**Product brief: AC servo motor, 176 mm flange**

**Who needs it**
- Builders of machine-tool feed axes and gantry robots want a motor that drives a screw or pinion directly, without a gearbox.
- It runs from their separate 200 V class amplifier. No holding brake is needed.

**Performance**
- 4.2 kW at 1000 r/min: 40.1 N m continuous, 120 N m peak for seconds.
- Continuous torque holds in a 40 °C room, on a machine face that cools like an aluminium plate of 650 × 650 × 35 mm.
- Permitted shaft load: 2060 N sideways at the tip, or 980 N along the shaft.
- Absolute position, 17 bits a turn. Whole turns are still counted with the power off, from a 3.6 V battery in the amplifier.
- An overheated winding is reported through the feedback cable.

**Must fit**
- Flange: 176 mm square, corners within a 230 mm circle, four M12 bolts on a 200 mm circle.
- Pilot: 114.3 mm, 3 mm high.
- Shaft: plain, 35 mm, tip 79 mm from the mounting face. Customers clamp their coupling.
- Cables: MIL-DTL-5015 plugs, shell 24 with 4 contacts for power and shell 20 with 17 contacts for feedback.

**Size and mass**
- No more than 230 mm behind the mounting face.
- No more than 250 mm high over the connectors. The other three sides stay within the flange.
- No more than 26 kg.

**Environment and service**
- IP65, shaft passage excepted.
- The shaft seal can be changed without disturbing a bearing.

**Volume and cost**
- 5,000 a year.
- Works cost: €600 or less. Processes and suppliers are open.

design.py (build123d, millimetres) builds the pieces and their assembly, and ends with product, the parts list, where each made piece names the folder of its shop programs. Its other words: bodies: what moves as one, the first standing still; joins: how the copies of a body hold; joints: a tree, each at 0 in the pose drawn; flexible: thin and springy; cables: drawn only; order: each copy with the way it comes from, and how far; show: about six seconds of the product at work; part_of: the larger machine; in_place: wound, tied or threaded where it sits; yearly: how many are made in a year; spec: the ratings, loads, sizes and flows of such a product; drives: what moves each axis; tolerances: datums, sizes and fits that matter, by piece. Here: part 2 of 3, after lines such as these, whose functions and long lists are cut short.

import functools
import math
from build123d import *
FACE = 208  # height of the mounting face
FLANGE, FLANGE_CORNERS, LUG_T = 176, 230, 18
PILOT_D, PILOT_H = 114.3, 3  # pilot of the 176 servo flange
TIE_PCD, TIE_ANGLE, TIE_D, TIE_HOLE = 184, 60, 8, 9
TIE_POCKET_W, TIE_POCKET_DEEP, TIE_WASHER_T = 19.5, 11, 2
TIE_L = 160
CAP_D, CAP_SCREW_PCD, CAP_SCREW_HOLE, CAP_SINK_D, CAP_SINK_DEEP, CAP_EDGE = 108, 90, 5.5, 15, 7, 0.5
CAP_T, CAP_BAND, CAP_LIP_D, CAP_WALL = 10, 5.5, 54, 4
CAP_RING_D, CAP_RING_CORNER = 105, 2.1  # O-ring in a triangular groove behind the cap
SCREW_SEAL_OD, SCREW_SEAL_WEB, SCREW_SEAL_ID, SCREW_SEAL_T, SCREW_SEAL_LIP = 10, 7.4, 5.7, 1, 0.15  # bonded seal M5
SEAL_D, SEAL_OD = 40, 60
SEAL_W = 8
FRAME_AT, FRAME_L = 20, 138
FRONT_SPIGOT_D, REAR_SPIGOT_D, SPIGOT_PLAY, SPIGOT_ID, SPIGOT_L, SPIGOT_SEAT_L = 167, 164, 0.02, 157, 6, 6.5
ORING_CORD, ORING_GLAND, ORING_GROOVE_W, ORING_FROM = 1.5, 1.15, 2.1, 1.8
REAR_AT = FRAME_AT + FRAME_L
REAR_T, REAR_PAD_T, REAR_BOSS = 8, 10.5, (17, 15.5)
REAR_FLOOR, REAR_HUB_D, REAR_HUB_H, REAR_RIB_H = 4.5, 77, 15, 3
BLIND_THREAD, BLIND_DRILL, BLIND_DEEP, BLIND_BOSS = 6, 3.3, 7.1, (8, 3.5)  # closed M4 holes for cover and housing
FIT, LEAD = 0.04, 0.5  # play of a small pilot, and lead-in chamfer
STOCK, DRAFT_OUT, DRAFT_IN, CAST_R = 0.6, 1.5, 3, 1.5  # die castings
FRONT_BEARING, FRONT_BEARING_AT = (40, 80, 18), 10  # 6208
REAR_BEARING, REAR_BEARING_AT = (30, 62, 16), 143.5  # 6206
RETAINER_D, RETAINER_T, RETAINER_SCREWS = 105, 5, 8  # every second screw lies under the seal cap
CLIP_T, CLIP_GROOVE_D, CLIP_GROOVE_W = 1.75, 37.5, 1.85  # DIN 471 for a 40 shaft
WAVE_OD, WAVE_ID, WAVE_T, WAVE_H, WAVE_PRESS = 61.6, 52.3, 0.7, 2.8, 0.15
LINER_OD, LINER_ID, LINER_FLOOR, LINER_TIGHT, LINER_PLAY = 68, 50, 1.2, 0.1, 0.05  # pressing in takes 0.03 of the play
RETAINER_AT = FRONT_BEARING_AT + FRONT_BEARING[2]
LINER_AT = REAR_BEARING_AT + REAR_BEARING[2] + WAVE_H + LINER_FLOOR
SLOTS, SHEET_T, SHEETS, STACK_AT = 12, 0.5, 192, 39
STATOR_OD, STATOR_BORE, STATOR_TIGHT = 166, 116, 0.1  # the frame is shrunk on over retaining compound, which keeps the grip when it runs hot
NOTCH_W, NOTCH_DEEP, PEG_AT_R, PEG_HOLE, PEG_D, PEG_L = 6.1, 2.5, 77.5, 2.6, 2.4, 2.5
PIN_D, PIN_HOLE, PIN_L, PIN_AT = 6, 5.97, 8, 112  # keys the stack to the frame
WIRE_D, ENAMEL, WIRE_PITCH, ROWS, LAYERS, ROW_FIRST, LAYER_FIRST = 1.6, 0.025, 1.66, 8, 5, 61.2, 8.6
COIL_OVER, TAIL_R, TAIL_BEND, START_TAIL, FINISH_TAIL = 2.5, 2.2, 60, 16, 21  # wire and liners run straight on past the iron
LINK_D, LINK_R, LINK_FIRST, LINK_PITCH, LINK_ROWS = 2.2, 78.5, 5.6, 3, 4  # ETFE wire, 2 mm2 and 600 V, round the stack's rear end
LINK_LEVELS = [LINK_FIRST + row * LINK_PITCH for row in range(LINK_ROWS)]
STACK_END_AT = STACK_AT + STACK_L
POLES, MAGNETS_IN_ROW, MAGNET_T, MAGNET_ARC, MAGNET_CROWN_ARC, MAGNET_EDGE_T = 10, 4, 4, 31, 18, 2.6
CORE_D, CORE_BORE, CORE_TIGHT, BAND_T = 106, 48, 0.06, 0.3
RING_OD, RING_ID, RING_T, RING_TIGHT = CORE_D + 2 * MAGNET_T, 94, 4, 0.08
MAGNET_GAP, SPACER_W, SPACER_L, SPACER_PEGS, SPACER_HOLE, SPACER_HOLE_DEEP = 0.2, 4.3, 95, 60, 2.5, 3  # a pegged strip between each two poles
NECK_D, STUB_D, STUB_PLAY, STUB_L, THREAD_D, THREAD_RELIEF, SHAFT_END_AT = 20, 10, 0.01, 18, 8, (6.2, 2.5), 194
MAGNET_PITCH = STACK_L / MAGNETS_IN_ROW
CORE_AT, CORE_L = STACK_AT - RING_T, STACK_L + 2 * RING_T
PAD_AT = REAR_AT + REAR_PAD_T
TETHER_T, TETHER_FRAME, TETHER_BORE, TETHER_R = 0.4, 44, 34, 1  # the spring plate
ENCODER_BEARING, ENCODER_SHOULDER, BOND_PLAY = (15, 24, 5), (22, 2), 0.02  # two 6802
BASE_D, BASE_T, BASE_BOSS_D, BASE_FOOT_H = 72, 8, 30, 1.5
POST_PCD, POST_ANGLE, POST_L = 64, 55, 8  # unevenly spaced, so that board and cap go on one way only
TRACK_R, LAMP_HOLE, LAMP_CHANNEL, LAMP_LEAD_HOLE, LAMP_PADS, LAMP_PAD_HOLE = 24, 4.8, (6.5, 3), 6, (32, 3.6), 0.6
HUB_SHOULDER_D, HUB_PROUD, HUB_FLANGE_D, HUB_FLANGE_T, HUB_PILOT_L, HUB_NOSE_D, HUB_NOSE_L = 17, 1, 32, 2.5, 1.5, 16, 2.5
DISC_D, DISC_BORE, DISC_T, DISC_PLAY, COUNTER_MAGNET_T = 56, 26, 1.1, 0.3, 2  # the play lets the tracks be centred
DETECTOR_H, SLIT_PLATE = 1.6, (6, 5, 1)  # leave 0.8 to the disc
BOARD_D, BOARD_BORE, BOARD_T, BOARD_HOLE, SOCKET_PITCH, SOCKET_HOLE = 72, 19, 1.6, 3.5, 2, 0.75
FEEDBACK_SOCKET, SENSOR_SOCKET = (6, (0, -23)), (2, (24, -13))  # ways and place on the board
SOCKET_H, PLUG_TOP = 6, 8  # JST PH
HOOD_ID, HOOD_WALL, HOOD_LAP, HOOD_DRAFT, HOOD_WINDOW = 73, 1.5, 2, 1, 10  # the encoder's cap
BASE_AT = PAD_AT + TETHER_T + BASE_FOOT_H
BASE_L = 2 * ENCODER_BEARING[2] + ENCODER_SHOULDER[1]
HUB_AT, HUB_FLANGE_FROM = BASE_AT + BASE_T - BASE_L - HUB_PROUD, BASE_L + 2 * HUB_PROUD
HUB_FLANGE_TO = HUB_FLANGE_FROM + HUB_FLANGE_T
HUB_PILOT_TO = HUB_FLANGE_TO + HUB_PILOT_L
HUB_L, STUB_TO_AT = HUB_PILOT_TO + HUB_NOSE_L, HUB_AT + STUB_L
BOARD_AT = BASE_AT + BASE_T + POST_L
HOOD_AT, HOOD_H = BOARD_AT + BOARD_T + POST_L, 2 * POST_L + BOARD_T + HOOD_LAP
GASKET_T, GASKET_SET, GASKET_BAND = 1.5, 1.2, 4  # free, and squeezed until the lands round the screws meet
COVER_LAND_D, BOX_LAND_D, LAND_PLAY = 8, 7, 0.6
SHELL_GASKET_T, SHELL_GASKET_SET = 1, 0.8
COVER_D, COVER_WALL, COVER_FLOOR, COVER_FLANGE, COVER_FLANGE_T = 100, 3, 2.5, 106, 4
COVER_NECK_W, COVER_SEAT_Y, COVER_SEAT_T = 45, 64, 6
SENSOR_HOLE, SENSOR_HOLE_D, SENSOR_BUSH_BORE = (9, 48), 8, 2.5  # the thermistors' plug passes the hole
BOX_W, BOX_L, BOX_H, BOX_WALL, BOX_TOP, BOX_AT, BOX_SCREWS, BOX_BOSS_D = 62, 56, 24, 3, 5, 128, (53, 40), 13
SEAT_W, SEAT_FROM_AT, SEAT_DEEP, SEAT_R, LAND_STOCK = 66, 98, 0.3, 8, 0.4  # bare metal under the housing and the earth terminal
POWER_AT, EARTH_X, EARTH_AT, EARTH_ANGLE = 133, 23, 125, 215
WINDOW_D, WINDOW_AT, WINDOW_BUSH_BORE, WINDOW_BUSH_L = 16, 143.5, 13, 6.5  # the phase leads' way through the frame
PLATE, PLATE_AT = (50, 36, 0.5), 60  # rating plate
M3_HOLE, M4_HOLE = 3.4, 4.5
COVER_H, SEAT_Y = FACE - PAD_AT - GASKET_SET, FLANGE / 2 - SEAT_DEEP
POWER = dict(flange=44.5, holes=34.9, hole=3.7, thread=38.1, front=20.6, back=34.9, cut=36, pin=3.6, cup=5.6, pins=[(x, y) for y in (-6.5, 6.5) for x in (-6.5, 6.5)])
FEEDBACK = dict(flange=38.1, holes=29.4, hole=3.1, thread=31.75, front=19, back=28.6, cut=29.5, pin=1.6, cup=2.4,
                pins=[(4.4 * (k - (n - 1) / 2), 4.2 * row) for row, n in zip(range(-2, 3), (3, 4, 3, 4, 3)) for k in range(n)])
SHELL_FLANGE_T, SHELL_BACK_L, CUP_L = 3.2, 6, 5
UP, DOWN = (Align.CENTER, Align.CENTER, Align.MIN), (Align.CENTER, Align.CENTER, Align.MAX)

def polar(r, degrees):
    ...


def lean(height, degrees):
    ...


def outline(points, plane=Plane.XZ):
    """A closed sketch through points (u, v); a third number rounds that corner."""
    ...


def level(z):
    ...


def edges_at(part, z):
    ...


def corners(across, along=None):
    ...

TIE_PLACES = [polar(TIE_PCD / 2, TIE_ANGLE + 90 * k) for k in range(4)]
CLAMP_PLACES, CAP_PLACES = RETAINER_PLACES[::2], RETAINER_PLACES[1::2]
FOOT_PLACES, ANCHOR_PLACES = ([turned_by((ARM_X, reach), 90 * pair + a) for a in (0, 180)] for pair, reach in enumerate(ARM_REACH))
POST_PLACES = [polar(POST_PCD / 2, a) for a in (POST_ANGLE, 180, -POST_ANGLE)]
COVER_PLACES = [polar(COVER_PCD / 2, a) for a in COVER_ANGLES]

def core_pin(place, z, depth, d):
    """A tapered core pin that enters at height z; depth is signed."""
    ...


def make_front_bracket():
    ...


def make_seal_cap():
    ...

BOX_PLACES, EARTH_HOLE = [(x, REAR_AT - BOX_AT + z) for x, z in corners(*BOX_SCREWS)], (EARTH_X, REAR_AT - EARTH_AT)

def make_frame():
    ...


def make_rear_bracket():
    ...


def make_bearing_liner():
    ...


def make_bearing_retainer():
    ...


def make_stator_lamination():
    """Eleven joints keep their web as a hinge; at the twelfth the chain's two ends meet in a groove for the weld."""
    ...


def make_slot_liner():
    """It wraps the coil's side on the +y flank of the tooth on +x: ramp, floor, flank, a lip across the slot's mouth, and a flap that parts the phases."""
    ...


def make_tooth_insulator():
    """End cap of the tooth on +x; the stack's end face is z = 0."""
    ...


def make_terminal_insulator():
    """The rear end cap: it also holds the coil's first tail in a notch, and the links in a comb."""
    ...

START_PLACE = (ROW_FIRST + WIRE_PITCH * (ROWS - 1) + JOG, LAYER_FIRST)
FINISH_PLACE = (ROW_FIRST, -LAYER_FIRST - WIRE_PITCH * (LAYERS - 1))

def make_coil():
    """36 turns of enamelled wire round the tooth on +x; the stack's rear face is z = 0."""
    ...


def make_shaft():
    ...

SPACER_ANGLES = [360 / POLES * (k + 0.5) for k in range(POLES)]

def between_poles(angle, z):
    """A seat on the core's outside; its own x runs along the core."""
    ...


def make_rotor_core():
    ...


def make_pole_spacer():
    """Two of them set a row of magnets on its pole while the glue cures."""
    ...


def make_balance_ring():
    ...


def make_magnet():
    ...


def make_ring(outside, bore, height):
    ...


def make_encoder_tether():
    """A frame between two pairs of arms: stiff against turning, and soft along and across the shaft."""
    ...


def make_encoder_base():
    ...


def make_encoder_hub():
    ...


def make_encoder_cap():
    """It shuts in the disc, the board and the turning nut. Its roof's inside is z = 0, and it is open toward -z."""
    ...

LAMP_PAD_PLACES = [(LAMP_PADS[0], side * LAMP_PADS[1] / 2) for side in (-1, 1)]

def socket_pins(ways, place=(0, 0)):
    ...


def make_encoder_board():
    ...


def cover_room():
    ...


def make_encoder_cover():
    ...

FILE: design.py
def box_room(z=0):
    """The housing's inside at height z, between its four screw bosses."""
    draft = lean(z, DRAFT_IN - 1)
    side, end = BOX_W / 2 - BOX_WALL - draft, BOX_L / 2 - BOX_WALL + 0.5 - draft
    boss_x, boss_y = ((across - BOX_BOSS_D) / 2 - draft for across in BOX_SCREWS)
    quarter = [(side, boss_y, CAST_R), (boss_x, boss_y, 4), (boss_x, end, CAST_R)]
    half = [(x, -y, r) for x, y, r in quarter[::-1]] + quarter
    return outline(half + [(-x, -y, r) for x, y, r in half], level(z))


POWER_PLACE = (0, POWER_AT - BOX_AT)
POWER_SCREWS = [(x, y + POWER_PLACE[1]) for x, y in corners(POWER["holes"])]


@functools.cache
def connector_housing_casting():
    """It stands on z = 0; +y points to the motor's rear."""
    with BuildPart() as casting:
        with BuildSketch():
            RectangleRounded(BOX_W, BOX_L, 4)
        extrude(amount=BOX_H, taper=DRAFT_OUT)
        loft([box_room(), box_room(BOX_H - BOX_TOP)], ruled=True, mode=Mode.SUBTRACT)
        fillet(edges_at(casting, BOX_H - BOX_TOP) + edges_at(casting, BOX_H), 0.8)
        add(core_pin(POWER_PLACE, BOX_H, -BOX_TOP, POWER["cut"]), mode=Mode.SUBTRACT)
        add([core_pin(p, 0, -GASKET_SET - LAND_STOCK, BOX_LAND_D) for p in corners(*BOX_SCREWS)])  # lands
        for z, way in ((-GASKET_SET - LAND_STOCK, 1), (BOX_H, -1)):
            add([core_pin(p, z, way * (BOX_H / 2 - 1), M4_HOLE - 0.4) for p in corners(*BOX_SCREWS)], mode=Mode.SUBTRACT)
    return casting.part


def make_connector_housing():
    with BuildPart() as housing:
        add(connector_housing_casting())
        split(bisect_by=level(-GASKET_SET))  # the lands are milled bare: they earth the housing
        with Locations(*corners(*BOX_SCREWS)):
            Hole(M4_HOLE / 2)
        with Locations(*[(*p, BOX_H) for p in POWER_SCREWS]):
            Cylinder(1.5, BOX_TOP + 3, align=DOWN, mode=Mode.SUBTRACT)  # M3
    return housing.part


def make_cover_gasket():
    with BuildPart() as gasket:
        with BuildSketch():
            room = Pos(Z=-COVER_H) * cover_room()
            offset(room, GASKET_BAND, mode=Mode.ADD)
            for x, y in COVER_PLACES:  # ears that locate it on the lands
                SlotCenterPoint((x / 2, y / 2), (x, y), COVER_LAND_D + LAND_PLAY + GASKET_BAND)
            add(room, mode=Mode.SUBTRACT)
            with Locations(*COVER_PLACES):
                Circle((COVER_LAND_D + LAND_PLAY) / 2, mode=Mode.SUBTRACT)
        extrude(amount=GASKET_T)
    return gasket.part


def make_housing_gasket():
    with BuildPart() as gasket:
        with BuildSketch():
            RectangleRounded(BOX_W + 2, BOX_L + 1, 4)
            add(box_room(), mode=Mode.SUBTRACT)
            with Locations(*corners(*BOX_SCREWS)):
                Circle((BOX_LAND_D + LAND_PLAY) / 2, mode=Mode.SUBTRACT)
        extrude(amount=GASKET_T)
    return gasket.part


def make_flange(size, thickness, bore):
    """The square flange of a receptacle, or its gasket."""
    with BuildPart() as flange:
        with BuildSketch():
            RectangleRounded(size["flange"], size["flange"], 3)
            Circle(bore / 2, mode=Mode.SUBTRACT)
            with Locations(*corners(size["holes"])):
                Circle(size["hole"] / 2, mode=Mode.SUBTRACT)
        extrude(amount=thickness)
    return flange.part


def make_rating_plate():
    with BuildPart() as plate:
        with BuildSketch():
            RectangleRounded(*PLATE[:2], 2)
        extrude(amount=PLATE[2])
    return plate.part


# ---- Bought parts

def make_receptacle_shell(size):
    top, bore = SHELL_FLANGE_T + size["front"], size["back"] - 3
    with BuildPart() as shell:
        add(make_flange(size, SHELL_FLANGE_T, bore))
        r = size["thread"] / 2
        barrel = [(bore / 2, -SHELL_BACK_L), (size["back"] / 2, -SHELL_BACK_L), (size["back"] / 2, SHELL_FLANGE_T + 3), (r, SHELL_FLANGE_T + 4), (r, top - 1), (r - 1, top), (bore / 2, top)]
        revolve(outline(barrel), Axis.Z)
        with Locations((0, -bore / 2, top - 1)):
            Box(2.4, 2.4, size["front"] - 3, align=DOWN)  # polarising key
    return shell.part


def make_receptacle_insert(size):
    with BuildPart() as insert:
        with Locations((0, 0, -SHELL_BACK_L)):
            Cylinder((size["back"] - 3) / 2, SHELL_BACK_L + SHELL_FLANGE_T + 2, align=UP)
        with Locations(*size["pins"]):
            Hole(size["pin"] / 2)
    return insert.part


def make_contact(size):
    with BuildPart() as contact:
        r, cup, end, top = size["pin"] / 2, size["cup"] / 2, -SHELL_BACK_L - CUP_L, size["front"]
        revolve(outline([(0, -SHELL_BACK_L - 0.5), (0.65 * cup, -SHELL_BACK_L - 0.5), (0.65 * cup, end), (cup, end), (cup, -SHELL_BACK_L), (r, -SHELL_BACK_L), (r, top, 0.7 * r), (0, top)]), Axis.Z)
    return contact.part


def make_bearing_ring(size, outer):
    """A sealed deep-groove ball bearing: the inner ring, or the outer ring with its seals and its row of balls."""
    bore, outside, width = size[0] / 2, size[1] / 2, size[2]
    pitch, ball, edge = (bore + outside) / 2, 0.3 * (outside - bore), min(1, width / 16)
    inner, lip = pitch - 0.6 * ball, pitch + 0.7 * ball
    with BuildPart() as ring:
        with BuildSketch(Plane.XZ):
            half = [(lip, 1.4 * edge), (inner + 0.2, 1.4 * edge), (inner + 0.2, 0.4 * edge), (lip + edge, 0.4 * edge), (lip + edge, 0), (outside, 0, edge)] if outer else [(inner, 0), (bore, 0, edge)]
            add(outline(half + [(p[0], width - p[1], *p[2:]) for p in half[::-1]], Plane.XY))
            with Locations((pitch, width / 2)):  # the balls as one ring
                Circle(ball if outer else ball + 0.04, mode=Mode.ADD if outer else Mode.SUBTRACT)
        revolve(axis=Axis.Z)
    return ring.part


def make_shaft_seal():
    """Its open side, with the garter spring, faces outward at +z."""
    r, h, w = SEAL_D / 2, (SEAL_OD - SEAL_D) / 2, SEAL_W
    case = [(0.93, 0), (1, 0.1), (1, 0.9), (0.96, 1), (0.82, 1), (0.78, 0.95), (0.76, 0.28)]
    lip = [(0.3, 0.28), (0.25, 0.42), (0.3, 0.56), (0.3, 0.76), (0.4, 0.8), (0.4, 0.92), (0.36, 0.96), (0.2, 0.96), (0, 0.72), (0.2, 0.28), (0.22, 0)]
    with BuildPart() as seal:
        with BuildSketch(Plane.XZ):
            add(outline([(r + a * h, b * w) for a, b in case] + [(r + a * w, b * w) for a, b in lip], Plane.XY))
            with Locations((r + 0.34 * w, 0.66 * w)):
                Circle(0.07 * w)
        revolve(axis=Axis.Z)
    return seal.part


def make_circlip():
    inner, lug, back, wide, gap, hole = CLIP_GROOVE_D / 2, 6, 4.4, 5, 5.6, 2.5
    across = (gap + wide) / 2
    with BuildPart() as ring:
        with BuildSketch() as flat:
            with Locations((0, 0.2 * back)):
                Circle(inner + 0.8 * back)
            with Locations((-across, -0.6 * inner), (across, -0.6 * inner)):
                Rectangle(wide, inner + lug, align=(Align.CENTER, Align.MAX))
            Circle(inner + lug, mode=Mode.INTERSECT)
            Circle(inner, mode=Mode.SUBTRACT)
            Rectangle(gap, inner + 2 * lug, align=(Align.CENTER, Align.MAX), mode=Mode.SUBTRACT)
            fillet(flat.vertices(), 0.15 * back)
            down = math.sqrt((inner + lug - hole) ** 2 - across ** 2)
            with Locations((-across, -down), (across, -down)):
                Circle(hole / 2, mode=Mode.SUBTRACT)
        extrude(amount=CLIP_T)
    return ring.part


def make_wave_washer():
    """Its crests press on the bearing's outer ring and on the liner's floor."""
    wave = (WAVE_H - WAVE_T) / 2 + WAVE_PRESS
    rims = [Edge.make_spline([(*polar(d / 2, a), wave + polar(wave, 3 * a)[0]) for a in range(0, 360, 10)], periodic=True) for d in (WAVE_ID, WAVE_OD)]
    with BuildPart() as washer:
        extrude(Face.make_surface_from_curves(*rims), amount=WAVE_T, dir=(0, 0, 1))
    return washer.part


def make_o_ring(bore):
    with BuildPart() as ring:
        Torus((bore + ORING_CORD) / 2, ORING_CORD / 2)
    return ring.part


def make_screw_seal_lip():
    r, web = SCREW_SEAL_ID / 2, SCREW_SEAL_WEB / 2
    half = [(r, 0.3), (r + 0.2, -SCREW_SEAL_LIP), (r + 0.4, -SCREW_SEAL_LIP), (web, 0)]
    with BuildPart() as lip:
        revolve(outline(half + [(x, SCREW_SEAL_T - z) for x, z in half[::-1]]), Axis.Z)
    return lip.part


def make_cap_screw(d, length):
    """ISO 4762."""
    head, key = {3: (5.5, 2.5), 4: (7, 3), 5: (8.5, 4), 8: (13, 6)}[d]
    tip = min(0.12 * d, 0.6)
    with BuildPart() as screw:
        revolve(outline([(0, -length), (d / 2 - tip, -length), (d / 2, tip - length), (d / 2, 0), (head / 2, 0), (head / 2, 0.9 * d), (0.45 * head, d), (0, d)]), Axis.Z)
        with BuildSketch(level(d)):
            RegularPolygon(key / 2, 6, major_radius=False)
        extrude(amount=-0.55 * d, mode=Mode.SUBTRACT)
    return screw.part


def make_button_screw(length):
    """ISO 7380, M3."""
    with BuildPart() as screw:
        revolve(outline([(0, -length), (1.15, -length), (1.5, 0.35 - length), (1.5, 0), (2.85, 0), (2.85, 0.25), (2.5, 1.05, 2), (1.25, 1.65), (0, 1.65)]), Axis.Z)
        with BuildSketch(level(1.65)):
            RegularPolygon(1, 6, major_radius=False)
        extrude(amount=-1.05, mode=Mode.SUBTRACT)
    return screw.part


def make_spring_washer(outside, bore, thickness):
    with BuildPart() as washer:
        add(make_ring(outside, bore, thickness))
        with Locations(Location((outside / 2, 0, thickness / 2), (30, 0, 0))):
            Box(outside / 2, 0.3, 4 * thickness, mode=Mode.SUBTRACT)
    return washer.part


def make_hub_nut():
    across, height = 13, 6.8  # ISO 4032 M8
    with BuildPart() as nut:
        Cylinder(0.58 * across, height, align=UP)
        chamfer(nut.edges().filter_by(GeomType.CIRCLE), 0.9)
        with BuildSketch():
            RegularPolygon(across / 2, 6, major_radius=False)
        extrude(amount=height, mode=Mode.INTERSECT)
        Hole(THREAD_D / 2)
    return nut.part


HEXAGON_STANDOFF_MALE_M = 3  # both threads, major diameter
HEXAGON_STANDOFF_MALE_PITCH = 0.5  # thread pitch
HEXAGON_STANDOFF_MALE_L = 8  # length of the hexagon, the height that it gives
HEXAGON_STANDOFF_MALE_STUD = 6  # stud length
HEXAGON_STANDOFF_MALE_AF = 5.5  # width across flats
HEXAGON_STANDOFF_MALE_DEPTH = 6  # female thread depth


def make_hexagon_standoff_male_standoff():
    up, down = (Align.CENTER, Align.CENTER, Align.MIN), (Align.CENTER, Align.CENTER, Align.MAX)
    with BuildPart() as standoff:
        Cylinder(0.59 * HEXAGON_STANDOFF_MALE_AF, HEXAGON_STANDOFF_MALE_L, align=up)
        chamfer(standoff.edges().filter_by(GeomType.CIRCLE), 0.08 * HEXAGON_STANDOFF_MALE_AF)  # turned ends, which cut the hexagon's corners
        with BuildSketch():
            RegularPolygon(HEXAGON_STANDOFF_MALE_AF / 2, 6, major_radius=False, rotation=30)
        extrude(amount=HEXAGON_STANDOFF_MALE_L, mode=Mode.INTERSECT)
        with Locations((0, 0, HEXAGON_STANDOFF_MALE_L)):
            Cylinder(HEXAGON_STANDOFF_MALE_M / 2, HEXAGON_STANDOFF_MALE_DEPTH, align=down, mode=Mode.SUBTRACT)  # female thread, at its major diameter
        Cylinder(HEXAGON_STANDOFF_MALE_M / 2 - 0.65 * HEXAGON_STANDOFF_MALE_PITCH, 1.5 * HEXAGON_STANDOFF_MALE_PITCH, align=down)  # undercut
        with Locations((0, 0, -1.5 * HEXAGON_STANDOFF_MALE_PITCH)):
            Cylinder(HEXAGON_STANDOFF_MALE_M / 2, HEXAGON_STANDOFF_MALE_STUD - 1.5 * HEXAGON_STANDOFF_MALE_PITCH, align=down)  # stud
        chamfer(standoff.edges().group_by(Axis.Z)[0], 0.6 * HEXAGON_STANDOFF_MALE_PITCH)
    return standoff.part


def make_locking_pin():
    with BuildPart() as pin:
        Cylinder(PIN_D / 2, PIN_L, align=UP)
        chamfer(pin.edges().filter_by(GeomType.CIRCLE), 0.6)
    return pin.part


LUG_REACH, LUG_PALM, LUG_TUBE = 15.75, 1.7, 4.8  # ring terminal for 4 mm2 and M5


def make_earth_terminal():
    with BuildPart() as lug:
        with BuildSketch():
            Circle(4.25)
            Rectangle(10, LUG_TUBE - 1, align=(Align.MIN, Align.CENTER))
            Circle(2.65, mode=Mode.SUBTRACT)
        extrude(amount=LUG_PALM)
        with Locations(Location((LUG_REACH, 0, LUG_TUBE / 2 + 0.05), (0, 90, 0))):
            Cylinder(LUG_TUBE / 2, 8, align=DOWN)
            Cylinder(1.6, 5.5, align=DOWN, mode=Mode.SUBTRACT)
    return lug.part


LAMP_LEADS = [(3, -1.27, 1.5), (3, 1.27, 1.5)]


def make_lamp():
    """TO-18 can with a lens, shining toward -z; its leads are bent toward +x."""
    with BuildPart() as lamp:
        revolve(outline([(0, 0.3), (2.75, 0.3), (2.75, 0), (2.35, 0), (2.35, -5.4, 2), (0, -5.4)]), Axis.Z)
        for x, y, z in LAMP_LEADS:
            with Locations((0, y, 0.2)):
                Box(0.45, 0.45, z, align=UP)
            with Locations((0, y, z)):
                Box(x, 0.45, 0.45, align=(Align.MIN, Align.CENTER, Align.CENTER))
    return lamp.part


def make_bush(hole, bore, length, barb=0):
    """Its head lies on z = 0; the shank goes through the wall below, and may catch behind it."""
    r, inside = hole / 2, bore / 2
    end = [(r, -length), (r + barb, -length), (r - barb, -length - 1.5), (inside, -length - 1.5)] if barb else [(r, LEAD - length), (r - LEAD, -length), (inside, -length, 0.5)]
    with BuildPart() as bush:
        revolve(outline([(inside, 1.5, 0.5), (r + 1.5, 1.5, 0.5), (r + 1.5, 0), (r, 0), *end]), Axis.Z)
    return bush.part


def make_detector():
    """Photodiode array with amplifiers, in a clear SO-8 body."""
    with BuildPart() as detector:
        Box(3.9, 4.9, DETECTOR_H, align=UP)
        with GridLocations(4.9, 1.27, 2, 4):
            Box(1.1, 0.4, 0.25, align=UP)
    return detector.part


def make_slit_plate():
    with BuildPart() as plate:
        Box(*SLIT_PLATE, align=UP)
    return plate.part


def make_socket(ways):
    length = SOCKET_PITCH * (ways - 1)
    with BuildPart() as socket:
        with Locations((0, -0.55)):
            Box(length + 3.9, 4.5, SOCKET_H, align=UP)
        with Locations((0, -0.55, 1.5)):
            Box(length + 2.9, 3.5, SOCKET_H, align=UP, mode=Mode.SUBTRACT)
        with Locations((0, 1.5, 2.5)):
            Box(length - 1, 1, SOCKET_H, align=UP, mode=Mode.SUBTRACT)  # key slot
        with Locations(*[(*p, -3.4) for p in socket_pins(ways)]):
            Cylinder(0.3, 8.4, align=UP)
    return socket.part


def make_plug(ways):
    length = SOCKET_PITCH * (ways - 1)
    with BuildPart() as plug:
        with Locations((0, -0.55, 1.5)):
            Box(length + 2.9, 3.5, PLUG_TOP - 1.5, align=UP)
        with Locations((0, -0.55, PLUG_TOP)):
            Box(length + 3.9, 4.5, 1, align=DOWN)
        with Locations((0, 1.4, 2.7)):
            Box(length - 1.2, 0.6, PLUG_TOP - 3, align=UP)  # key
        with Locations(*socket_pins(ways)):
            Cylinder(0.3, 5.2, align=UP, mode=Mode.SUBTRACT)
    return plug.part


THERMISTOR, THERMISTOR_R, THERMISTOR_TEETH = (8, 5, 1.6), 68.5, (11, 1, 3)  # flat sensors on the rear end turns, one on each phase


def make_thermistor():
    with BuildPart() as sensor:
        Box(*THERMISTOR, align=DOWN)
        fillet(sensor.edges().filter_by(Axis.Z), 1)
    return sensor.part


# ---- Places

def at(depth, place=(0, 0), turn=0, down=False):
    return Location((*place, FACE - depth)) * Rot(0, 0, turn) * Rot(180 * down, 0, 0)


def far_side(y, z):
    """A seat that faces +y; its own +y points to the motor's rear."""
    return Plane(origin=(0, y, z), x_dir=(1, 0, 0), z_dir=(0, 1, 0)).location


def spot(location, *point):
    return location * Location(Vector(*point))


TEETH = [360 / SLOTS * (k + 1) for k in range(SLOTS)]
SINK, SHELL_SINK = (GASKET_SET - GASKET_T) / 2, (SHELL_GASKET_SET - SHELL_GASKET_T) / 2
BOX_SEAT = far_side(SEAT_Y, FACE - BOX_AT)
BOX_PLACE = spot(BOX_SEAT, 0, 0, GASKET_SET)
POWER_SEAT = spot(BOX_PLACE, *POWER_PLACE, BOX_H)
FEEDBACK_SEAT = far_side(COVER_SEAT_Y, COVER_H / 2)
POWER_SHELL, FEEDBACK_SHELL = spot(POWER_SEAT, 0, 0, SHELL_GASKET_SET), spot(FEEDBACK_SEAT, 0, 0, SHELL_GASKET_SET)
EARTH_PLACE = spot(BOX_SEAT, EARTH_X, EARTH_AT - BOX_AT, 0) * Rot(0, 0, EARTH_ANGLE)
BOARD_PLACE = at(BOARD_AT, down=True)
LAMP_PLACE = at(BASE_AT + LAMP_CHANNEL[1], (TRACK_R, 0))
FEEDBACK_PLUG, SENSOR_PLUG = (spot(BOARD_PLACE, *place, BOARD_T) for _, place in (FEEDBACK_SOCKET, SENSOR_SOCKET))
CROWN_H = COIL_OVER + math.hypot(FINISH_PLACE[1], WIRE_PITCH / 2) + WIRE_D / 2 + ENAMEL  # the top of the end turns
THERMISTOR_PLACES = [spot(at(STACK_END_AT + CROWN_H, turn=TEETH[k]), THERMISTOR_R, 0, 0) for k in THERMISTOR_TEETH]
ENCODER_BEARINGS_AT = (BASE_AT + BASE_T - BASE_L + ENCODER_BEARING[2], BASE_AT + BASE_T)
FRONT_ORING_D, REAR_ORING_D = FRONT_SPIGOT_D - 2 * ORING_CORD, REAR_SPIGOT_D - 2 * ORING_CORD

if __name__ == "__main__":
    lamination, slot_liner, coil, magnet, spacer = make_stator_lamination(), make_slot_liner(), make_coil(), make_magnet(), make_pole_spacer()
    insulator, terminal_insulator, thermistor = make_tooth_insulator(), make_terminal_insulator(), make_thermistor()
    balance_ring, standoff, tie_bolt, tie_washer = make_balance_ring(), make_hexagon_standoff_male_standoff(), make_cap_screw(TIE_D, TIE_L), make_spring_washer(12.7, 8.1, TIE_WASHER_T)
    cap_screw, clamp_screw, cover_screw, housing_screw = make_cap_screw(5, 30), make_cap_screw(5, 25), make_cap_screw(4, 10), make_cap_screw(4, 30)
    seal_ring, seal_lip = make_ring(SCREW_SEAL_OD, SCREW_SEAL_WEB, SCREW_SEAL_T), make_screw_seal_lip()
    m3x8, button_screw, power_contact, feedback_contact = make_cap_screw(3, 8), make_button_screw(6), make_contact(POWER), make_contact(FEEDBACK)
    small_inner, small_outer = make_bearing_ring(ENCODER_BEARING, False), make_bearing_ring(ENCODER_BEARING, True)
    sink_at, oring_in = CAP_SINK_DEEP - PILOT_H, ORING_FROM + ORING_GROOVE_W / 2
    assembly = Compound(children=[
        at(REAR_AT) * make_frame(),  # Frame-1
        at(0) * make_front_bracket(),  # Front bracket-1
        at(CAP_T - PILOT_H) * make_seal_cap(),  # Seal cap-1
        at(REAR_AT) * make_rear_bracket(),  # Rear bracket-1
        at(LINER_AT) * make_bearing_liner(),  # Bearing liner-1
        at(RETAINER_AT + RETAINER_T) * make_bearing_retainer(),  # Bearing retainer-1
        *[at(STACK_END_AT - k * SHEET_T) * lamination for k in range(SHEETS)],  # Stator lamination
        *[at(depth, turn=a, down=down) * slot_liner for depth, down in ((STACK_END_AT, False), (STACK_AT, True)) for a in TEETH],  # Slot liner
        *[at(STACK_AT, turn=a) * insulator for a in TEETH],  # Tooth insulator
        *[at(STACK_END_AT, turn=a, down=True) * terminal_insulator for a in TEETH],  # Terminal insulator
        *[at(STACK_END_AT, turn=a) * coil for a in TEETH],  # Stator coil
        *[place * thermistor for place in THERMISTOR_PLACES],  # Winding thermistor
        at(PAD_AT, SENSOR_HOLE, down=True) * make_bush(SENSOR_HOLE_D, SENSOR_BUSH_BORE, REAR_PAD_T - REAR_FLOOR, 0.5),  # Lead bush-1
        far_side(SEAT_Y, FACE - WINDOW_AT) * make_bush(WINDOW_D, WINDOW_BUSH_BORE, WINDOW_BUSH_L),  # Phase lead bush-1
        far_side(STATOR_OD / 2 - NOTCH_DEEP, FACE - PIN_AT) * make_locking_pin(),  # Locking pin-1
        at(0) * make_shaft(),  # Shaft-1
        at(CORE_AT + CORE_L) * make_rotor_core(),  # Rotor core-1
        *[at(depth) * balance_ring for depth in (STACK_AT, STACK_END_AT + RING_T)],  # Balance ring
        *[at(CORE_AT + CORE_L) * between_poles(a, CORE_L / 2) * spacer for a in SPACER_ANGLES],  # Pole spacer
        *[at(STACK_END_AT - MAGNET_GAP / 2 - k * MAGNET_PITCH, turn=360 / POLES * pole) * magnet for k in range(MAGNETS_IN_ROW) for pole in range(POLES)],  # Rotor magnet
        at(CORE_AT + CORE_L) * make_ring(RING_OD + 2 * BAND_T, RING_OD, CORE_L),  # Magnet band-1
        at(RETAINER_AT) * make_bearing_ring(FRONT_BEARING, False),  # Front bearing inner ring-1
        at(RETAINER_AT) * make_bearing_ring(FRONT_BEARING, True),  # Front bearing outer ring-1
        at(REAR_BEARING_AT + REAR_BEARING[2]) * make_bearing_ring(REAR_BEARING, False),  # Rear bearing inner ring-1
        at(REAR_BEARING_AT + REAR_BEARING[2]) * make_bearing_ring(REAR_BEARING, True),  # Rear bearing outer ring-1
        at(FRONT_BEARING_AT) * make_circlip(),  # Circlip-1
        at(LINER_AT - LINER_FLOOR + WAVE_PRESS) * make_wave_washer(),  # Wave washer-1
        at(SEAL_W - PILOT_H) * make_shaft_seal(),  # Shaft seal-1
        at(FRAME_AT + oring_in) * make_o_ring(FRONT_ORING_D),  # Front O-ring-1
        at(REAR_AT - oring_in) * make_o_ring(REAR_ORING_D),  # Rear O-ring-1
        *[at(TIE_POCKET_DEEP, p) * tie_washer for p in TIE_PLACES],  # Tie bolt washer
        *[at(TIE_POCKET_DEEP - TIE_WASHER_T, p) * tie_bolt for p in TIE_PLACES],  # Tie bolt
        *[at(CAP_T - PILOT_H, p) * clamp_screw for p in CLAMP_PLACES],  # Clamp screw, thread lock
        at(CAP_T - PILOT_H - CAP_RING_CORNER * (1 - math.sqrt(0.5))) * make_o_ring(CAP_RING_D),  # Cap O-ring-1
        *[at(sink_at, p) * seal_ring for p in CAP_PLACES],  # Screw seal ring
        *[at(sink_at, p) * seal_lip for p in CAP_PLACES],  # Screw seal lip
        *[at(sink_at - SCREW_SEAL_T, p) * cap_screw for p in CAP_PLACES],  # Retainer screw, thread lock
        at(PAD_AT + TETHER_T) * make_encoder_tether(),  # Encoder tether-1
        *[at(PAD_AT + TETHER_T * down, p, down=down) * button_screw for places, down in ((FOOT_PLACES, False), (ANCHOR_PLACES, True)) for p in places],  # Tether screw, thread lock
        at(BASE_AT) * make_encoder_base(),  # Encoder base-1
        LAMP_PLACE * make_lamp(),  # Encoder lamp-1
        *[at(depth) * small_inner for depth in ENCODER_BEARINGS_AT],  # Encoder bearing inner ring
        *[at(depth) * small_outer for depth in ENCODER_BEARINGS_AT],  # Encoder bearing outer ring
        at(HUB_AT) * make_encoder_hub(),  # Encoder hub-1
        at(HUB_AT + HUB_FLANGE_TO + DISC_T) * make_ring(DISC_D, DISC_BORE, DISC_T),  # Encoder disc-1
        at(HUB_AT + HUB_PILOT_TO + COUNTER_MAGNET_T) * make_ring(DISC_BORE, HUB_NOSE_D, COUNTER_MAGNET_T),  # Turn counter magnet-1
        at(HUB_AT + HUB_L, down=True) * make_hub_nut(),  # Hub nut, thread lock-1
        *[at(depth, p, down=True) * standoff for depth in (BASE_AT + BASE_T, BOARD_AT + BOARD_T) for p in POST_PLACES],  # Standoff
        BOARD_PLACE * make_encoder_board(),  # Encoder board-1
        at(BOARD_AT, (TRACK_R, 0)) * make_detector(),  # Photodiode array-1
        at(BOARD_AT - DETECTOR_H, (TRACK_R, 0)) * make_slit_plate(),  # Slit plate-1
        at(HOOD_AT, down=True) * make_encoder_cap(),  # Encoder cap-1
        *[at(HOOD_AT + HOOD_WALL, p, down=True) * button_screw for p in POST_PLACES],  # Encoder cap screw, thread lock
        FEEDBACK_PLUG * make_socket(FEEDBACK_SOCKET[0]),  # Feedback socket-1
        FEEDBACK_PLUG * make_plug(FEEDBACK_SOCKET[0]),  # Feedback plug-1
        SENSOR_PLUG * make_socket(SENSOR_SOCKET[0]),  # Sensor socket-1
        SENSOR_PLUG * make_plug(SENSOR_SOCKET[0]),  # Sensor plug-1

        at(FACE - COVER_H - SINK) * make_cover_gasket(),  # Cover gasket-1
        at(FACE) * make_encoder_cover(),  # Encoder cover-1
        *[at(FACE - COVER_H + COVER_FLANGE_T, p, down=True) * cover_screw for p in COVER_PLACES],  # Cover screw, thread lock
        spot(FEEDBACK_SEAT, 0, 0, SHELL_SINK) * make_flange(FEEDBACK, SHELL_GASKET_T, FEEDBACK["back"]),  # Feedback gasket-1
        FEEDBACK_SHELL * make_receptacle_shell(FEEDBACK),  # Feedback receptacle-1
        FEEDBACK_SHELL * make_receptacle_insert(FEEDBACK),  # Feedback insert-1
        *[spot(FEEDBACK_SHELL, *p) * feedback_contact for p in FEEDBACK["pins"]],  # Feedback contact
        EARTH_PLACE * make_earth_terminal(),  # Earth terminal-1
        spot(EARTH_PLACE, 0, 0, LUG_PALM) * make_spring_washer(8.8, 5.1, 1.6),  # Earth washer-1
        spot(EARTH_PLACE, 0, 0, LUG_PALM + 1.6) * make_cap_screw(5, 10),  # Earth screw-1
        spot(BOX_SEAT, 0, 0, SINK) * make_housing_gasket(),  # Housing gasket-1
        BOX_PLACE * make_connector_housing(),  # Connector housing-1
        *[spot(BOX_PLACE, *p, BOX_H) * housing_screw for p in corners(*BOX_SCREWS)],  # Housing screw, thread lock
        spot(POWER_SEAT, 0, 0, SHELL_SINK) * make_flange(POWER, SHELL_GASKET_T, POWER["back"]),  # Power gasket-1
        POWER_SHELL * make_receptacle_shell(POWER),  # Power receptacle-1
        POWER_SHELL * make_receptacle_insert(POWER),  # Power insert-1
        *[spot(POWER_SHELL, *p) * power_contact for p in POWER["pins"]],  # Power contact
        *[spot(shell, *p, SHELL_FLANGE_T) * m3x8 for shell, size in ((POWER_SHELL, POWER), (FEEDBACK_SHELL, FEEDBACK)) for p in corners(size["holes"])],  # Receptacle screw, thread lock
        far_side(FLANGE / 2, FACE - PLATE_AT) * make_rating_plate(),  # Rating plate-1
    ])


# ---- Leads

def station(location, point, way):
    """A point of a cable and its direction there, given in a piece's own coordinates."""
    here = spot(location, *point).position
    return ["stator", [round(v, 2) for v in here], [round(v, 3) for v in (spot(location, *(Vector(point) + Vector(way))).position - here).normalized()]]


def cable(d, finish, *through):
    return {"d": d, "finish": finish, "through": list(through)}


EARTH_D, JUMPER_D, SIGNAL_D, LEAD_BEND_R = 3.2, 2.4, 1, 7
STATOR_END, WORLD = at(STACK_END_AT), Location()
START_ANGLE, START_R = math.degrees(math.atan2(START_PLACE[1], START_PLACE[0])), math.hypot(*START_PLACE)
FINISH_ANGLE, FINISH_R = math.degrees(math.atan2(FINISH_PLACE[1], FINISH_PLACE[0])), math.hypot(*FINISH_PLACE)


def round_stator(r, angle, z, way):
    return station(STATOR_END, (*polar(r, angle), z), (*polar(way, angle + 90), 0))


def start_angle(tooth):
    return 360 / SLOTS * (tooth + 1) + START_ANGLE


def on_tail(tooth, row, way):
    """Where a link lies against a coil's first tail, and is brazed to it."""
    return round_stator(START_R + (WIRE_D + LINK_D) / 2 - 0.1, start_angle(tooth), -LINK_LEVELS[row], way)


def ring_run(tooth, end, row):
    """From a coil's first tail along one row of the combs, with stations about 15 degrees apart."""
    way = math.copysign(1, end - start_angle(tooth))
    start = start_angle(tooth) + way * START_ANGLE
    steps = max(1, round(abs(end - start) / 15))
    return [on_tail(tooth, row, way), *(round_stator(LINK_R, start + (end - start) * k / steps, -LINK_LEVELS[row], way) for k in range(steps + 1))]


def star_link(first, last):
    row = LINK_ROWS - 1
    return cable(LINK_D, "grey plastic", *ring_run(first, start_angle(last) - START_ANGLE, row), on_tail(last, row, 1))


def cup(shell, size, number, way=(0, 0, 1), aside=(0, 0, 0)):
    return station(shell, Vector(*size["pins"][number], -SHELL_BACK_L - CUP_L) + Vector(aside), way)


def phase_leads(teeth, row, contact, finish, loop, last_way):
    """A phase's two halves come round to the bush from both sides, and run side by side to one cup. Their loop lets the receptacle be lifted and soldered."""
    z, turn_off = FACE - STACK_END_AT - LINK_LEVELS[row], math.degrees(math.asin((LEAD_BEND_R + LINK_D / 2) / (LINK_R + LEAD_BEND_R)))
    bend_from = polar(LINK_R + LEAD_BEND_R, turn_off)[0]
    front = (0, STACK_END_AT + LINK_FIRST - LEAD_BEND_R - BOX_AT, bend_from - SEAT_Y - GASKET_SET + LEAD_BEND_R + row * LINK_PITCH)
    leads = []
    for tooth, side in zip(teeth, (1, -1)):
        def aside(way):
            return Vector(-way[1], way[0]).normalized() * (side * LINK_D / 2)
        leads.append(cable(LINK_D, finish, *ring_run(tooth, 90 - side * turn_off, row), station(WORLD, (side * LINK_D / 2, bend_from, z), (0, 1, 0)),
                           *(station(BOX_PLACE, Vector(point) + aside(way), way) for point, way in ((front, (0, -1, 0)), *loop)), cup(POWER_SHELL, POWER, contact, last_way, aside(last_way))))
    return leads


def jumper(tooth):
    """Joins the last turns of two neighbouring coils, so that their poles are opposite."""
    return cable(JUMPER_D, "yellow plastic", *[round_stator(FINISH_R, TEETH[tooth] + FINISH_ANGLE + 180 / SLOTS * k, -FINISH_TAIL - 0.5, 1) for k in range(3)])


def plug_way(plug, ways, number, way=1):
    return station(plug, (*socket_pins(ways)[number], PLUG_TOP), (0, 0, way))


LOOP_CENTRE, LOOP_Z = (-14, -12), 6  # the feedback leads lie between the encoder's cap and the cover's floor, so that they can be plugged in with the cover off


def feedback_lead(number, contact, finish):
    x, (cx, cy) = socket_pins(FEEDBACK_SOCKET[0])[number][0], LOOP_CENTRE
    loop = [((x, 16), (0, -1)), ((x, cy), (0, -1)), ((cx, cy - x + cx), (-1, 0)), ((2 * cx - x, cy), (0, 1)), ((2 * cx - x, 5), (0, 1)), ((-10 - x, 33), (0.7, 1))]
    return cable(SIGNAL_D, finish, plug_way(FEEDBACK_PLUG, FEEDBACK_SOCKET[0], number), *(station(WORLD, (*p, LOOP_Z), (*way, 0)) for p, way in loop),
                 cup(FEEDBACK_SHELL, FEEDBACK, contact))


def lamp_lead(number, finish):
    x, y = LAMP_PAD_PLACES[number]
    return cable(SIGNAL_D, finish, station(LAMP_PLACE, LAMP_LEADS[number], (1, 0, 0)), station(at(BASE_AT), (x, y, 1 - BASE_T), (0, 0, -1)), station(at(BOARD_AT), (x, y, 0), (0, 0, -1)))


def on_thermistor(number, x, side, way):
    """Where a lead leaves a sensor's side, x out from its middle."""
    return station(THERMISTOR_PLACES[number], (x, side * THERMISTOR[1] / 2, -THERMISTOR[2] / 2), (0, way, 0))


def over_coils(r, angle, way):
    return round_stator(r, angle, -CROWN_H - THERMISTOR[2], way)


def thermistor_link(number):
    """From one sensor to the next, over the end turns between them."""
    return cable(SIGNAL_D, "white plastic", on_thermistor(number, 1, 1, 1), over_coils(THERMISTOR_R + 1, TEETH[THERMISTOR_TEETH[number + 1] - 1], 1), on_thermistor(number + 1, 1, -1, 1))


def thermistor_lead(number, *first):
    """From an end of the chain through the rear bracket, and round the encoder's cap to the plug."""
    side = SIGNAL_D * (0.5 - number)
    x, y = SENSOR_HOLE[0] + side, SENSOR_HOLE[1]
    return cable(SIGNAL_D, "white plastic", *first, station(at(REAR_AT), (x, y, 0), (0, 0, -1)), station(at(PAD_AT), (x, y, -3), (0, 0, -1)),
                 station(WORLD, (x + 4, y - 4 + side, 15), (0.3, -0.5, -1)), station(WORLD, (x + side + 10, 32, LOOP_Z), (0.4, -1, 0)),
                 station(WORLD, (x + side + 14, 20, LOOP_Z), (0.2, -1, 0)), plug_way(SENSOR_PLUG, SENSOR_SOCKET[0], 1 - number, -1))


def copies(name, count, first=1):
    return [f"{name}-{k}" for k in range(first, first + count)]


def put(names, way, travel):
    return {"put": [names] if isinstance(names, str) else names, "from": list(way), "travel": travel}


FRONT, REAR, FAR = (0, 0, 1), (0, 0, -1), (0, 1, 0)
SHEET_NAMES, MAGNET_NAMES, SPACER_NAMES = copies("Stator lamination", SHEETS), copies("Rotor magnet", POLES * MAGNETS_IN_ROW), copies("Pole spacer", POLES)
FRONT_CAPS, REAR_CAPS = copies("Tooth insulator", SLOTS), copies("Terminal insulator", SLOTS)
BLACK, BLACK_STEEL = "#26272a paint", "blackened steel"
FRONT_BEARING_UNIT = {"bought": "sealed ball bearing 6208-2RS C3, 40 x 80 x 18, polyurea grease", "material": "bearing steel 100Cr6", "finish": "bright steel"}
REAR_BEARING_UNIT = {"bought": "sealed ball bearing 6206-2RS C3, 30 x 62 x 16, polyurea grease", "material": "bearing steel 100Cr6", "finish": "bright steel"}
ENCODER_BEARING_UNIT = {"bought": "shielded ball bearing 6802-2Z, 15 x 24 x 5, polyurea grease", "material": "bearing steel 100Cr6", "finish": "bright steel"}
POWER_UNIT, FEEDBACK_UNIT = "box receptacle MS3102E24-22P, 4 contacts, 46 A, 700 V, sealed, conductive olive plating", "box receptacle MS3102E20-29P, 17 contacts, 13 A, sealed"
SCREW_SEAL_UNIT = "bonded seal M5, 5.7 x 10 x 1, nitrile"


def tapped(d, pitch, start, end, male=False):
    return {"male": male, "d": d, "pitch": pitch, "from": list(start), "to": list(end)}


def spigot_limits(d, seat, way):
    """A bracket's spigot and the floor of its O-ring groove."""
    return [{"at": [(d - SPIGOT_PLAY) / 2, 0, seat + way * ORING_FROM / 2], "size": "js6", "position": 0.04},
            {"at": [d / 2 - ORING_GLAND, 0, seat + way * (ORING_FROM + ORING_GROOVE_W / 2)], "size": "js9"}]


PITCH = {3: 0.5, 4: 0.7, 5: 0.8, 8: 1.25}

product = {
    "name": "AC servo motor, 176 flange, 4.2 kW, with absolute encoder",
    "yearly": 5000,
    "part_of": "machine-tool feed axis or gantry robot",
    "pieces": {
        "Frame": {"folder": "frame", "material": "aluminium 6063-T6", "finish": BLACK,
                  "threads": [tapped(d, PITCH[d], (x, SEAT_Y, z), (x, SEAT_Y - deep, z)) for places, d, deep in ((BOX_PLACES, 4, BLIND_THREAD), ([EARTH_HOLE], 5, 8)) for x, z in places]},
        # the foundry heat-treats the front bracket to T6
        "Front bracket": {"folder": "front_bracket", "material": "aluminium A356", "finish": "aluminium", "inside": BLACK},  # its cast edges are black too; only the machined faces are bright
        "Seal cap": {"folder": "seal_cap", "material": "aluminium A380", "finish": "#45484c paint"},
        "Rear bracket": {"folder": "rear_bracket", "material": "aluminium A380", "finish": BLACK},
        "Bearing liner": {"folder": "bearing_liner", "material": "steel C45", "finish": "bright steel"},
        "Bearing retainer": {"folder": "bearing_retainer", "material": "structural steel S355", "finish": "zinc steel"},
        "Stator lamination": {"folder": "stator_lamination", "material": "electrical steel M400-50A", "finish": "steel"},
        "Slot liner": {"folder": "slot_liner", "material": "PET", "finish": "#e9e2c6 plastic", "flexible": True},  # DMD: polyester film between polyester fleeces, class F
        "Tooth insulator": {"folder": "tooth_insulator", "material": "PPS-GF40", "finish": "#dfcfa2 plastic"},
        "Terminal insulator": {"folder": "terminal_insulator", "material": "PPS-GF40", "finish": "#dfcfa2 plastic"},
        "Stator coil": {"folder": "stator_coil", "material": "copper", "finish": "copper", "flexible": True},
        "Shaft": {"folder": "shaft", "material": "steel C45", "finish": "steel"},
        "Rotor core": {"folder": "rotor_core", "material": "structural steel S355", "finish": "steel"},
        "Balance ring": {"folder": "balance_ring", "material": "stainless steel 304", "finish": "stainless steel"},  # drilled where each rotor needs it
        "Pole spacer": {"folder": "pole_spacer", "material": "PPS-GF40", "finish": "#dfcfa2 plastic"},
        "Encoder tether": {"folder": "encoder_tether", "material": "stainless spring steel 301", "finish": "stainless steel", "flexible": True},
        "Encoder cap": {"folder": "encoder_cap", "material": "PBT-GF30", "finish": "black plastic"},
        "Encoder base": {"folder": "encoder_base", "material": "aluminium 6061-T6", "finish": "aluminium"},
        "Encoder hub": {"folder": "encoder_hub", "material": "stainless steel 303", "finish": "stainless steel"},
        "Encoder board": {"folder": "encoder_board", "material": "FR4", "finish": "green"},
        "Encoder cover": {"folder": "encoder_cover", "material": "aluminium A380", "finish": BLACK},
        "Connector housing": {"folder": "connector_housing", "material": "aluminium A380", "finish": BLACK},
        "Cover gasket": {"folder": "cover_gasket", "material": "rubber NBR", "finish": "black rubber"},
        "Housing gasket": {"folder": "housing_gasket", "material": "rubber NBR", "finish": "black rubber"},
        "Rating plate": {"folder": "rating_plate", "material": "aluminium 1050-H14", "finish": "aluminium"},
        "Power gasket": {"bought": "flange gasket for MS3102 shell 24, 1 mm", "material": "rubber NBR", "finish": "black rubber"},
        "Feedback gasket": {"bought": "flange gasket for MS3102 shell 20, 1 mm", "material": "rubber NBR", "finish": "black rubber"},
        "Rotor magnet": {"bought": "neodymium arc magnet N40UH, R53 x 4 x 23.8, nickel plated, unmagnetised", "material": "neodymium", "finish": "nickel", "grams": 19.4},
        "Magnet band": {"bought": "resin-impregnated aramid banding tape, 0.3 mm as wound", "material": "aramid fibre", "finish": "#d9cf8e plastic", "grams": 15},
        "Winding thermistor": {"bought": "PTC motor thermistor 145 C, DIN 44082, flat, doubly insulated for 4 kV", "material": "epoxy", "finish": "black plastic", "grams": 0.2},
        "Lead bush": {"bought": "slit lead-through grommet, 8 hole, 2.5 bore, 6 wall, silicone", "material": "silicone", "finish": "black rubber", "grams": 0.5},
        "Phase lead bush": {"bought": "push-in lead-through bush, 16 hole, 13 bore, 6.5 long, silicone", "material": "silicone", "finish": "black rubber", "grams": 0.8},
        "Locking pin": {"bought": "ISO2338 6x8"},
        "Front bearing inner ring": {**FRONT_BEARING_UNIT, "grams": 110},
        "Front bearing outer ring": {**FRONT_BEARING_UNIT, "grams": 260},
        "Rear bearing inner ring": {**REAR_BEARING_UNIT, "grams": 60},
        "Rear bearing outer ring": {**REAR_BEARING_UNIT, "grams": 140},
        "Encoder bearing inner ring": {**ENCODER_BEARING_UNIT, "grams": 2.4},
        "Encoder bearing outer ring": {**ENCODER_BEARING_UNIT, "grams": 5},
        "Circlip": {"bought": "shaft circlip DIN 471 40 x 1.75, groove 37.5 x 1.85", "material": "spring steel", "finish": "blackened spring steel", "grams": 6},
        "Wave washer": {"bought": "wave spring washer for bearing 6206, 61.6 x 52.3 x 0.7, free height 4.5, 120 N as fitted", "material": "spring steel", "finish": "bright steel", "grams": 4.6, "flexible": True},
        "Shaft seal": {"bought": "rotary shaft seal 40 x 60 x 8, type A, nbr", "material": "rubber", "finish": "black rubber", "grams": 26},
        "Front O-ring": {"bought": "ORING 164x1.5", "material": "rubber NBR"},
        "Rear O-ring": {"bought": "ORING 161x1.5", "material": "rubber NBR"},
        "Cap O-ring": {"bought": "ORING 105x1.5", "material": "rubber NBR"},
        "Tie bolt": {"bought": "ISO4762 M8x160", "finish": BLACK_STEEL},
        "Tie bolt washer": {"bought": "spring lock washer M8, DIN 7980, square section, 8.1 x 12.7 x 2", "material": "spring steel", "finish": BLACK_STEEL, "grams": 1},
        "Retainer screw, thread lock": {"bought": "ISO4762 M5x30", "finish": BLACK_STEEL},
        "Clamp screw, thread lock": {"bought": "ISO4762 M5x25", "finish": BLACK_STEEL},
        "Screw seal ring": {"bought": SCREW_SEAL_UNIT, "material": "steel", "finish": BLACK_STEEL, "grams": 0.3},
        "Screw seal lip": {"bought": SCREW_SEAL_UNIT, "material": "rubber NBR", "finish": "black rubber", "grams": 0.02},
        "Tether screw, thread lock": {"bought": "ISO7380 M3x6"},
        "Encoder cap screw, thread lock": {"bought": "ISO7380 M3x6"},
        "Cover screw, thread lock": {"bought": "ISO4762 M4x10", "finish": BLACK_STEEL},
        "Housing screw, thread lock": {"bought": "ISO4762 M4x30", "finish": BLACK_STEEL},
        "Receptacle screw, thread lock": {"bought": "ISO4762 M3x8"},
        "Earth screw": {"bought": "ISO4762 M5x10"},
        "Earth washer": {"bought": "spring lock washer M5, DIN 7980, square section, 5.1 x 8.8 x 1.6", "material": "zinc steel", "finish": "zinc steel", "grams": 0.4},
        "Earth terminal": {"bought": "bare ring terminal 4 mm2, M5", "material": "copper, tinned", "finish": "tin", "grams": 1.5},
        "Hub nut, thread lock": {"bought": "ISO4032 M8"},
        "Standoff": {"bought": "male-female hexagon standoff M3 x 8 + 6, 5.5 across flats, brass", "material": "brass", "finish": "brass", "grams": 1.8,
                     "threads": [tapped(3, 0.5, (0, 0, -0.75), (0, 0, -6), True), tapped(3, 0.5, (0, 0, POST_L), (0, 0, POST_L - 6))]},
        "Encoder disc": {"bought": "chrome-on-glass code disc 56 x 26 x 1.1, three vernier tracks, 17 bit", "material": "glass", "finish": "clear", "grams": 5},
        "Slit plate": {"bought": "chrome-on-glass reticle 6 x 5 x 1", "material": "glass", "finish": "clear", "grams": 0.1},
        "Photodiode array": {"bought": "photodiode array with amplifiers, three tracks, SO-8, 3.3 V", "material": "epoxy", "finish": "clear", "grams": 0.1},
        "Encoder lamp": {"bought": "infrared LED 850 nm with collimating lens, TO-18 with isolated case, 20 mA", "material": "steel", "finish": "gold", "grams": 0.3},
        "Turn counter magnet": {"bought": "ring magnet 26 x 16 x 2, magnetised across", "material": "ferrite", "finish": "dark grey", "grams": 3},
        "Feedback socket": {"bought": "board header JST B6B-PH-K, 6 ways, 2 A", "material": "PA6", "finish": "white plastic", "grams": 0.3},
        "Feedback plug": {"bought": "crimp plug JST PHR-6, 6 ways, 2 A", "material": "PA6", "finish": "white plastic", "grams": 0.3},
        "Sensor socket": {"bought": "board header JST B2B-PH-K, 2 ways, 2 A", "material": "PA6", "finish": "white plastic", "grams": 0.1},
        "Sensor plug": {"bought": "crimp plug JST PHR-2, 2 ways, 2 A", "material": "PA6", "finish": "white plastic", "grams": 0.1},
        "Power receptacle": {"bought": POWER_UNIT, "material": "aluminium", "finish": "#5b5c3e paint", "grams": 32},
        "Power insert": {"bought": POWER_UNIT, "material": "phenolic", "finish": "black plastic", "grams": 13},
        "Power contact": {"bought": POWER_UNIT, "material": "brass", "finish": "silver", "grams": 3},
        "Feedback receptacle": {"bought": FEEDBACK_UNIT, "material": "aluminium", "finish": "#5b5c3e paint", "grams": 24},
        "Feedback insert": {"bought": FEEDBACK_UNIT, "material": "phenolic", "finish": "black plastic", "grams": 8},
        "Feedback contact": {"bought": FEEDBACK_UNIT, "material": "brass", "finish": "silver", "grams": 0.5},
    },
    "bodies": {
        "stator": ["Frame-1"],
        "rotor": ["Shaft-1", "Rotor core-1", *copies("Balance ring", 2), *SPACER_NAMES, *MAGNET_NAMES, "Magnet band-1", "Front bearing inner ring-1", "Rear bearing inner ring-1",
                  "Circlip-1", *copies("Encoder bearing inner ring", 2), "Encoder hub-1", "Encoder disc-1", "Turn counter magnet-1", "Hub nut, thread lock-1"],
    },
    "joins": [
        # a laser seam down the notch behind each tooth, and one where the chain closes
        *[[a, b, "weld"] for a, b in zip(SHEET_NAMES, SHEET_NAMES[1:])],
        *[[name, "Frame-1", "press"] for name in (SHEET_NAMES[0], SHEET_NAMES[-1])],  # the welded stack is shrunk in, from end to end
        ["Locking pin-1", "Frame-1", "press"],
        ["Phase lead bush-1", "Frame-1", "press"],
        # impregnating varnish bonds insulators, liners and coils
        *[[name, SHEET_NAMES[-1], "glue"] for name in FRONT_CAPS],
        *[[name, SHEET_NAMES[0], "glue"] for name in REAR_CAPS],
        *[[a, b, "glue"] for a, b in zip(copies("Slot liner", 2 * SLOTS), FRONT_CAPS + REAR_CAPS)],
        *[[a, b, "glue"] for a, b in zip(copies("Stator coil", SLOTS), FRONT_CAPS)],
        *[[name, f"Stator coil-{tooth + 1}", "glue"] for name, tooth in zip(copies("Winding thermistor", 3), THERMISTOR_TEETH)],
        ["Rotor core-1", "Shaft-1", "press"],  # shrunk on
        *[[name, "Rotor core-1", "press"] for name in copies("Balance ring", 2)],
        *[[name, "Rotor core-1", "glue"] for name in SPACER_NAMES + MAGNET_NAMES],
        *[["Magnet band-1", name, "glue"] for name in MAGNET_NAMES + copies("Balance ring", 2)],
        ["Front bearing inner ring-1", "Shaft-1", "press"],
        ["Rear bearing inner ring-1", "Shaft-1", "press"],
        ["Circlip-1", "Shaft-1", "snap"],
        ["Bearing liner-1", "Rear bracket-1", "press"],
        ["Shaft seal-1", "Seal cap-1", "press"],
        ["Encoder lamp-1", "Encoder base-1", "glue"],
        *[[name, seat, "glue"] for ring, seat in (("outer", "Encoder base-1"), ("inner", "Encoder hub-1")) for name in copies(f"Encoder bearing {ring} ring", 2)],
        ["Encoder disc-1", "Encoder hub-1", "glue"],
        ["Turn counter magnet-1", "Encoder hub-1", "glue"],
        ["Slit plate-1", "Photodiode array-1", "glue"],
        *[[name, "Encoder board-1", "solder"] for name in ("Photodiode array-1", "Feedback socket-1", "Sensor socket-1")],
        ["Feedback plug-1", "Feedback socket-1", "press"],
        ["Sensor plug-1", "Sensor socket-1", "press"],
        ["Rating plate-1", "Frame-1", "glue"],
    ],
    "joints": [{"name": "shaft", "type": "hinge", "on": "stator", "moves": "rotor", "at": [0, 0, FACE], "axis": [0, 0, 1]}],
    "drives": [{"joint": "shaft", "by": ["Stator coil-1", "Rotor core-1"], "rated": 40.1, "peak": 120, "speed": 6000, "brake": False}],  # 1000 r/min
    # Supply, all from the separate amplifier, which also carries the stop circuit:
    #   power receptacle: U, V, W of the 200 V class, 28 A rated and up to 98 A for seconds, each by two 2 mm2 leads to its two pairs of coils
    #   earth: by 4 mm2 to the frame's bare seat; the housing stands on it with bare lands, and the receptacle's shell is screwed to the housing
    #   feedback receptacle: 5 V 0.1 A, 0 V, RS-485 pair, 3.6 V battery 20 uA and screen, by six leads to the encoder board
    #   encoder board: 3.3 V for controller, line driver, detector and turn sensors; lamp (25 mA at most) by two soldered leads; three thermistors in series by the two-way plug
    "cables": [
        *phase_leads((0, 7), 0, 2, "red plastic", [((0, -9, 3.6), (0, -1, 0)), ((-9, -18, 4.2), (-1, 0, 0)), ((-18, -9, 4.5), (0, 1, 0)), ((-17, 4, 7), (0.3, 1, 0.4))], (1, 0.3, 0.8)),
        *phase_leads((-4, 3), 1, 3, "white plastic", [((0, -9, 6.6), (0, -1, 0)), ((9, -18, 7), (1, 0, 0)), ((18, -9, 8.5), (0, 1, 0.1)), ((16.5, 4, 9.5), (-0.3, 1, 0.2))], (-1, 0.3, 0.6)),
        *phase_leads((-1, 4), 2, 1, "black plastic", [((0, -10, 9.6), (0, -1, 0)), ((9.5, -20.5, 11.5), (1, 0, 0.1)), ((18, -11.5, 13.5), (0, 1, 0.1))], (-1, 0, 0.1)),
        *[star_link(a, b) for a, b in ((1, 2), (2, 5), (5, 6), (6, 9), (9, 10))],
        *[jumper(k) for k in range(0, SLOTS, 2)],
        cable(EARTH_D, "green plastic", station(EARTH_PLACE, (LUG_REACH, 0, LUG_TUBE / 2), (1, 0, 0)), station(BOX_PLACE, (-11.5, -18, 0.6), (-1, 0.3, 0)),
              station(BOX_PLACE, (-22.5, -6, 4.5), (0, 1, 0.7)), cup(POWER_SHELL, POWER, 0, (1, -0.9, 0))),
        *[feedback_lead(k, contact, finish) for k, (contact, finish) in enumerate(zip((13, 16, 15, 11, 14, 10), ("red plastic", "black plastic", "blue plastic", "white plastic", "orange plastic", "green plastic")))],
        lamp_lead(0, "red plastic"), lamp_lead(1, "blue plastic"),
        thermistor_link(0), thermistor_link(1),
        thermistor_lead(0, on_thermistor(0, -2, 1, 1), over_coils(THERMISTOR_R - 2, 22, 1), over_coils(THERMISTOR_R - 2, 42, 1), station(STATOR_END, (*polar(57, 57), -21), (-1, -0.3, 0))),
        thermistor_lead(1, on_thermistor(2, -2, -1, -1), station(STATOR_END, (*polar(60, 111), -21), (0.5, -1, 0)), station(STATOR_END, (*polar(49, 98), -18), (1, 0, 0.1))),
    ],
    # tightening, N m: tie bolts 12, hub nut 8, earth screw 3, retainer and clamp screws 2.5, M4 1.5, M3 0.6; the standoffs take thread lock too
    "order": [
        # The welded chain is opened out straight, which leaves 10 mm between the coils for the winder's nozzle. After winding the flaps are folded over,
        # the chain is closed round a mandrel and welded, the links are brazed and pushed into the combs, and the whole is dipped in varnish and baked.
        {"group": "wound stator", "steps": [
            *[put(name, FRONT, 5) for name in SHEET_NAMES],
            *[put(copies("Slot liner", SLOTS, first), FRONT, 115) for first in (1, SLOTS + 1)],
            put(FRONT_CAPS, FRONT, 15), put(REAR_CAPS, REAR, 15),
            *[{"put": [name], "in_place": "wound"} for name in copies("Stator coil", SLOTS)],
            put(copies("Winding thermistor", 3), REAR, 10)]},
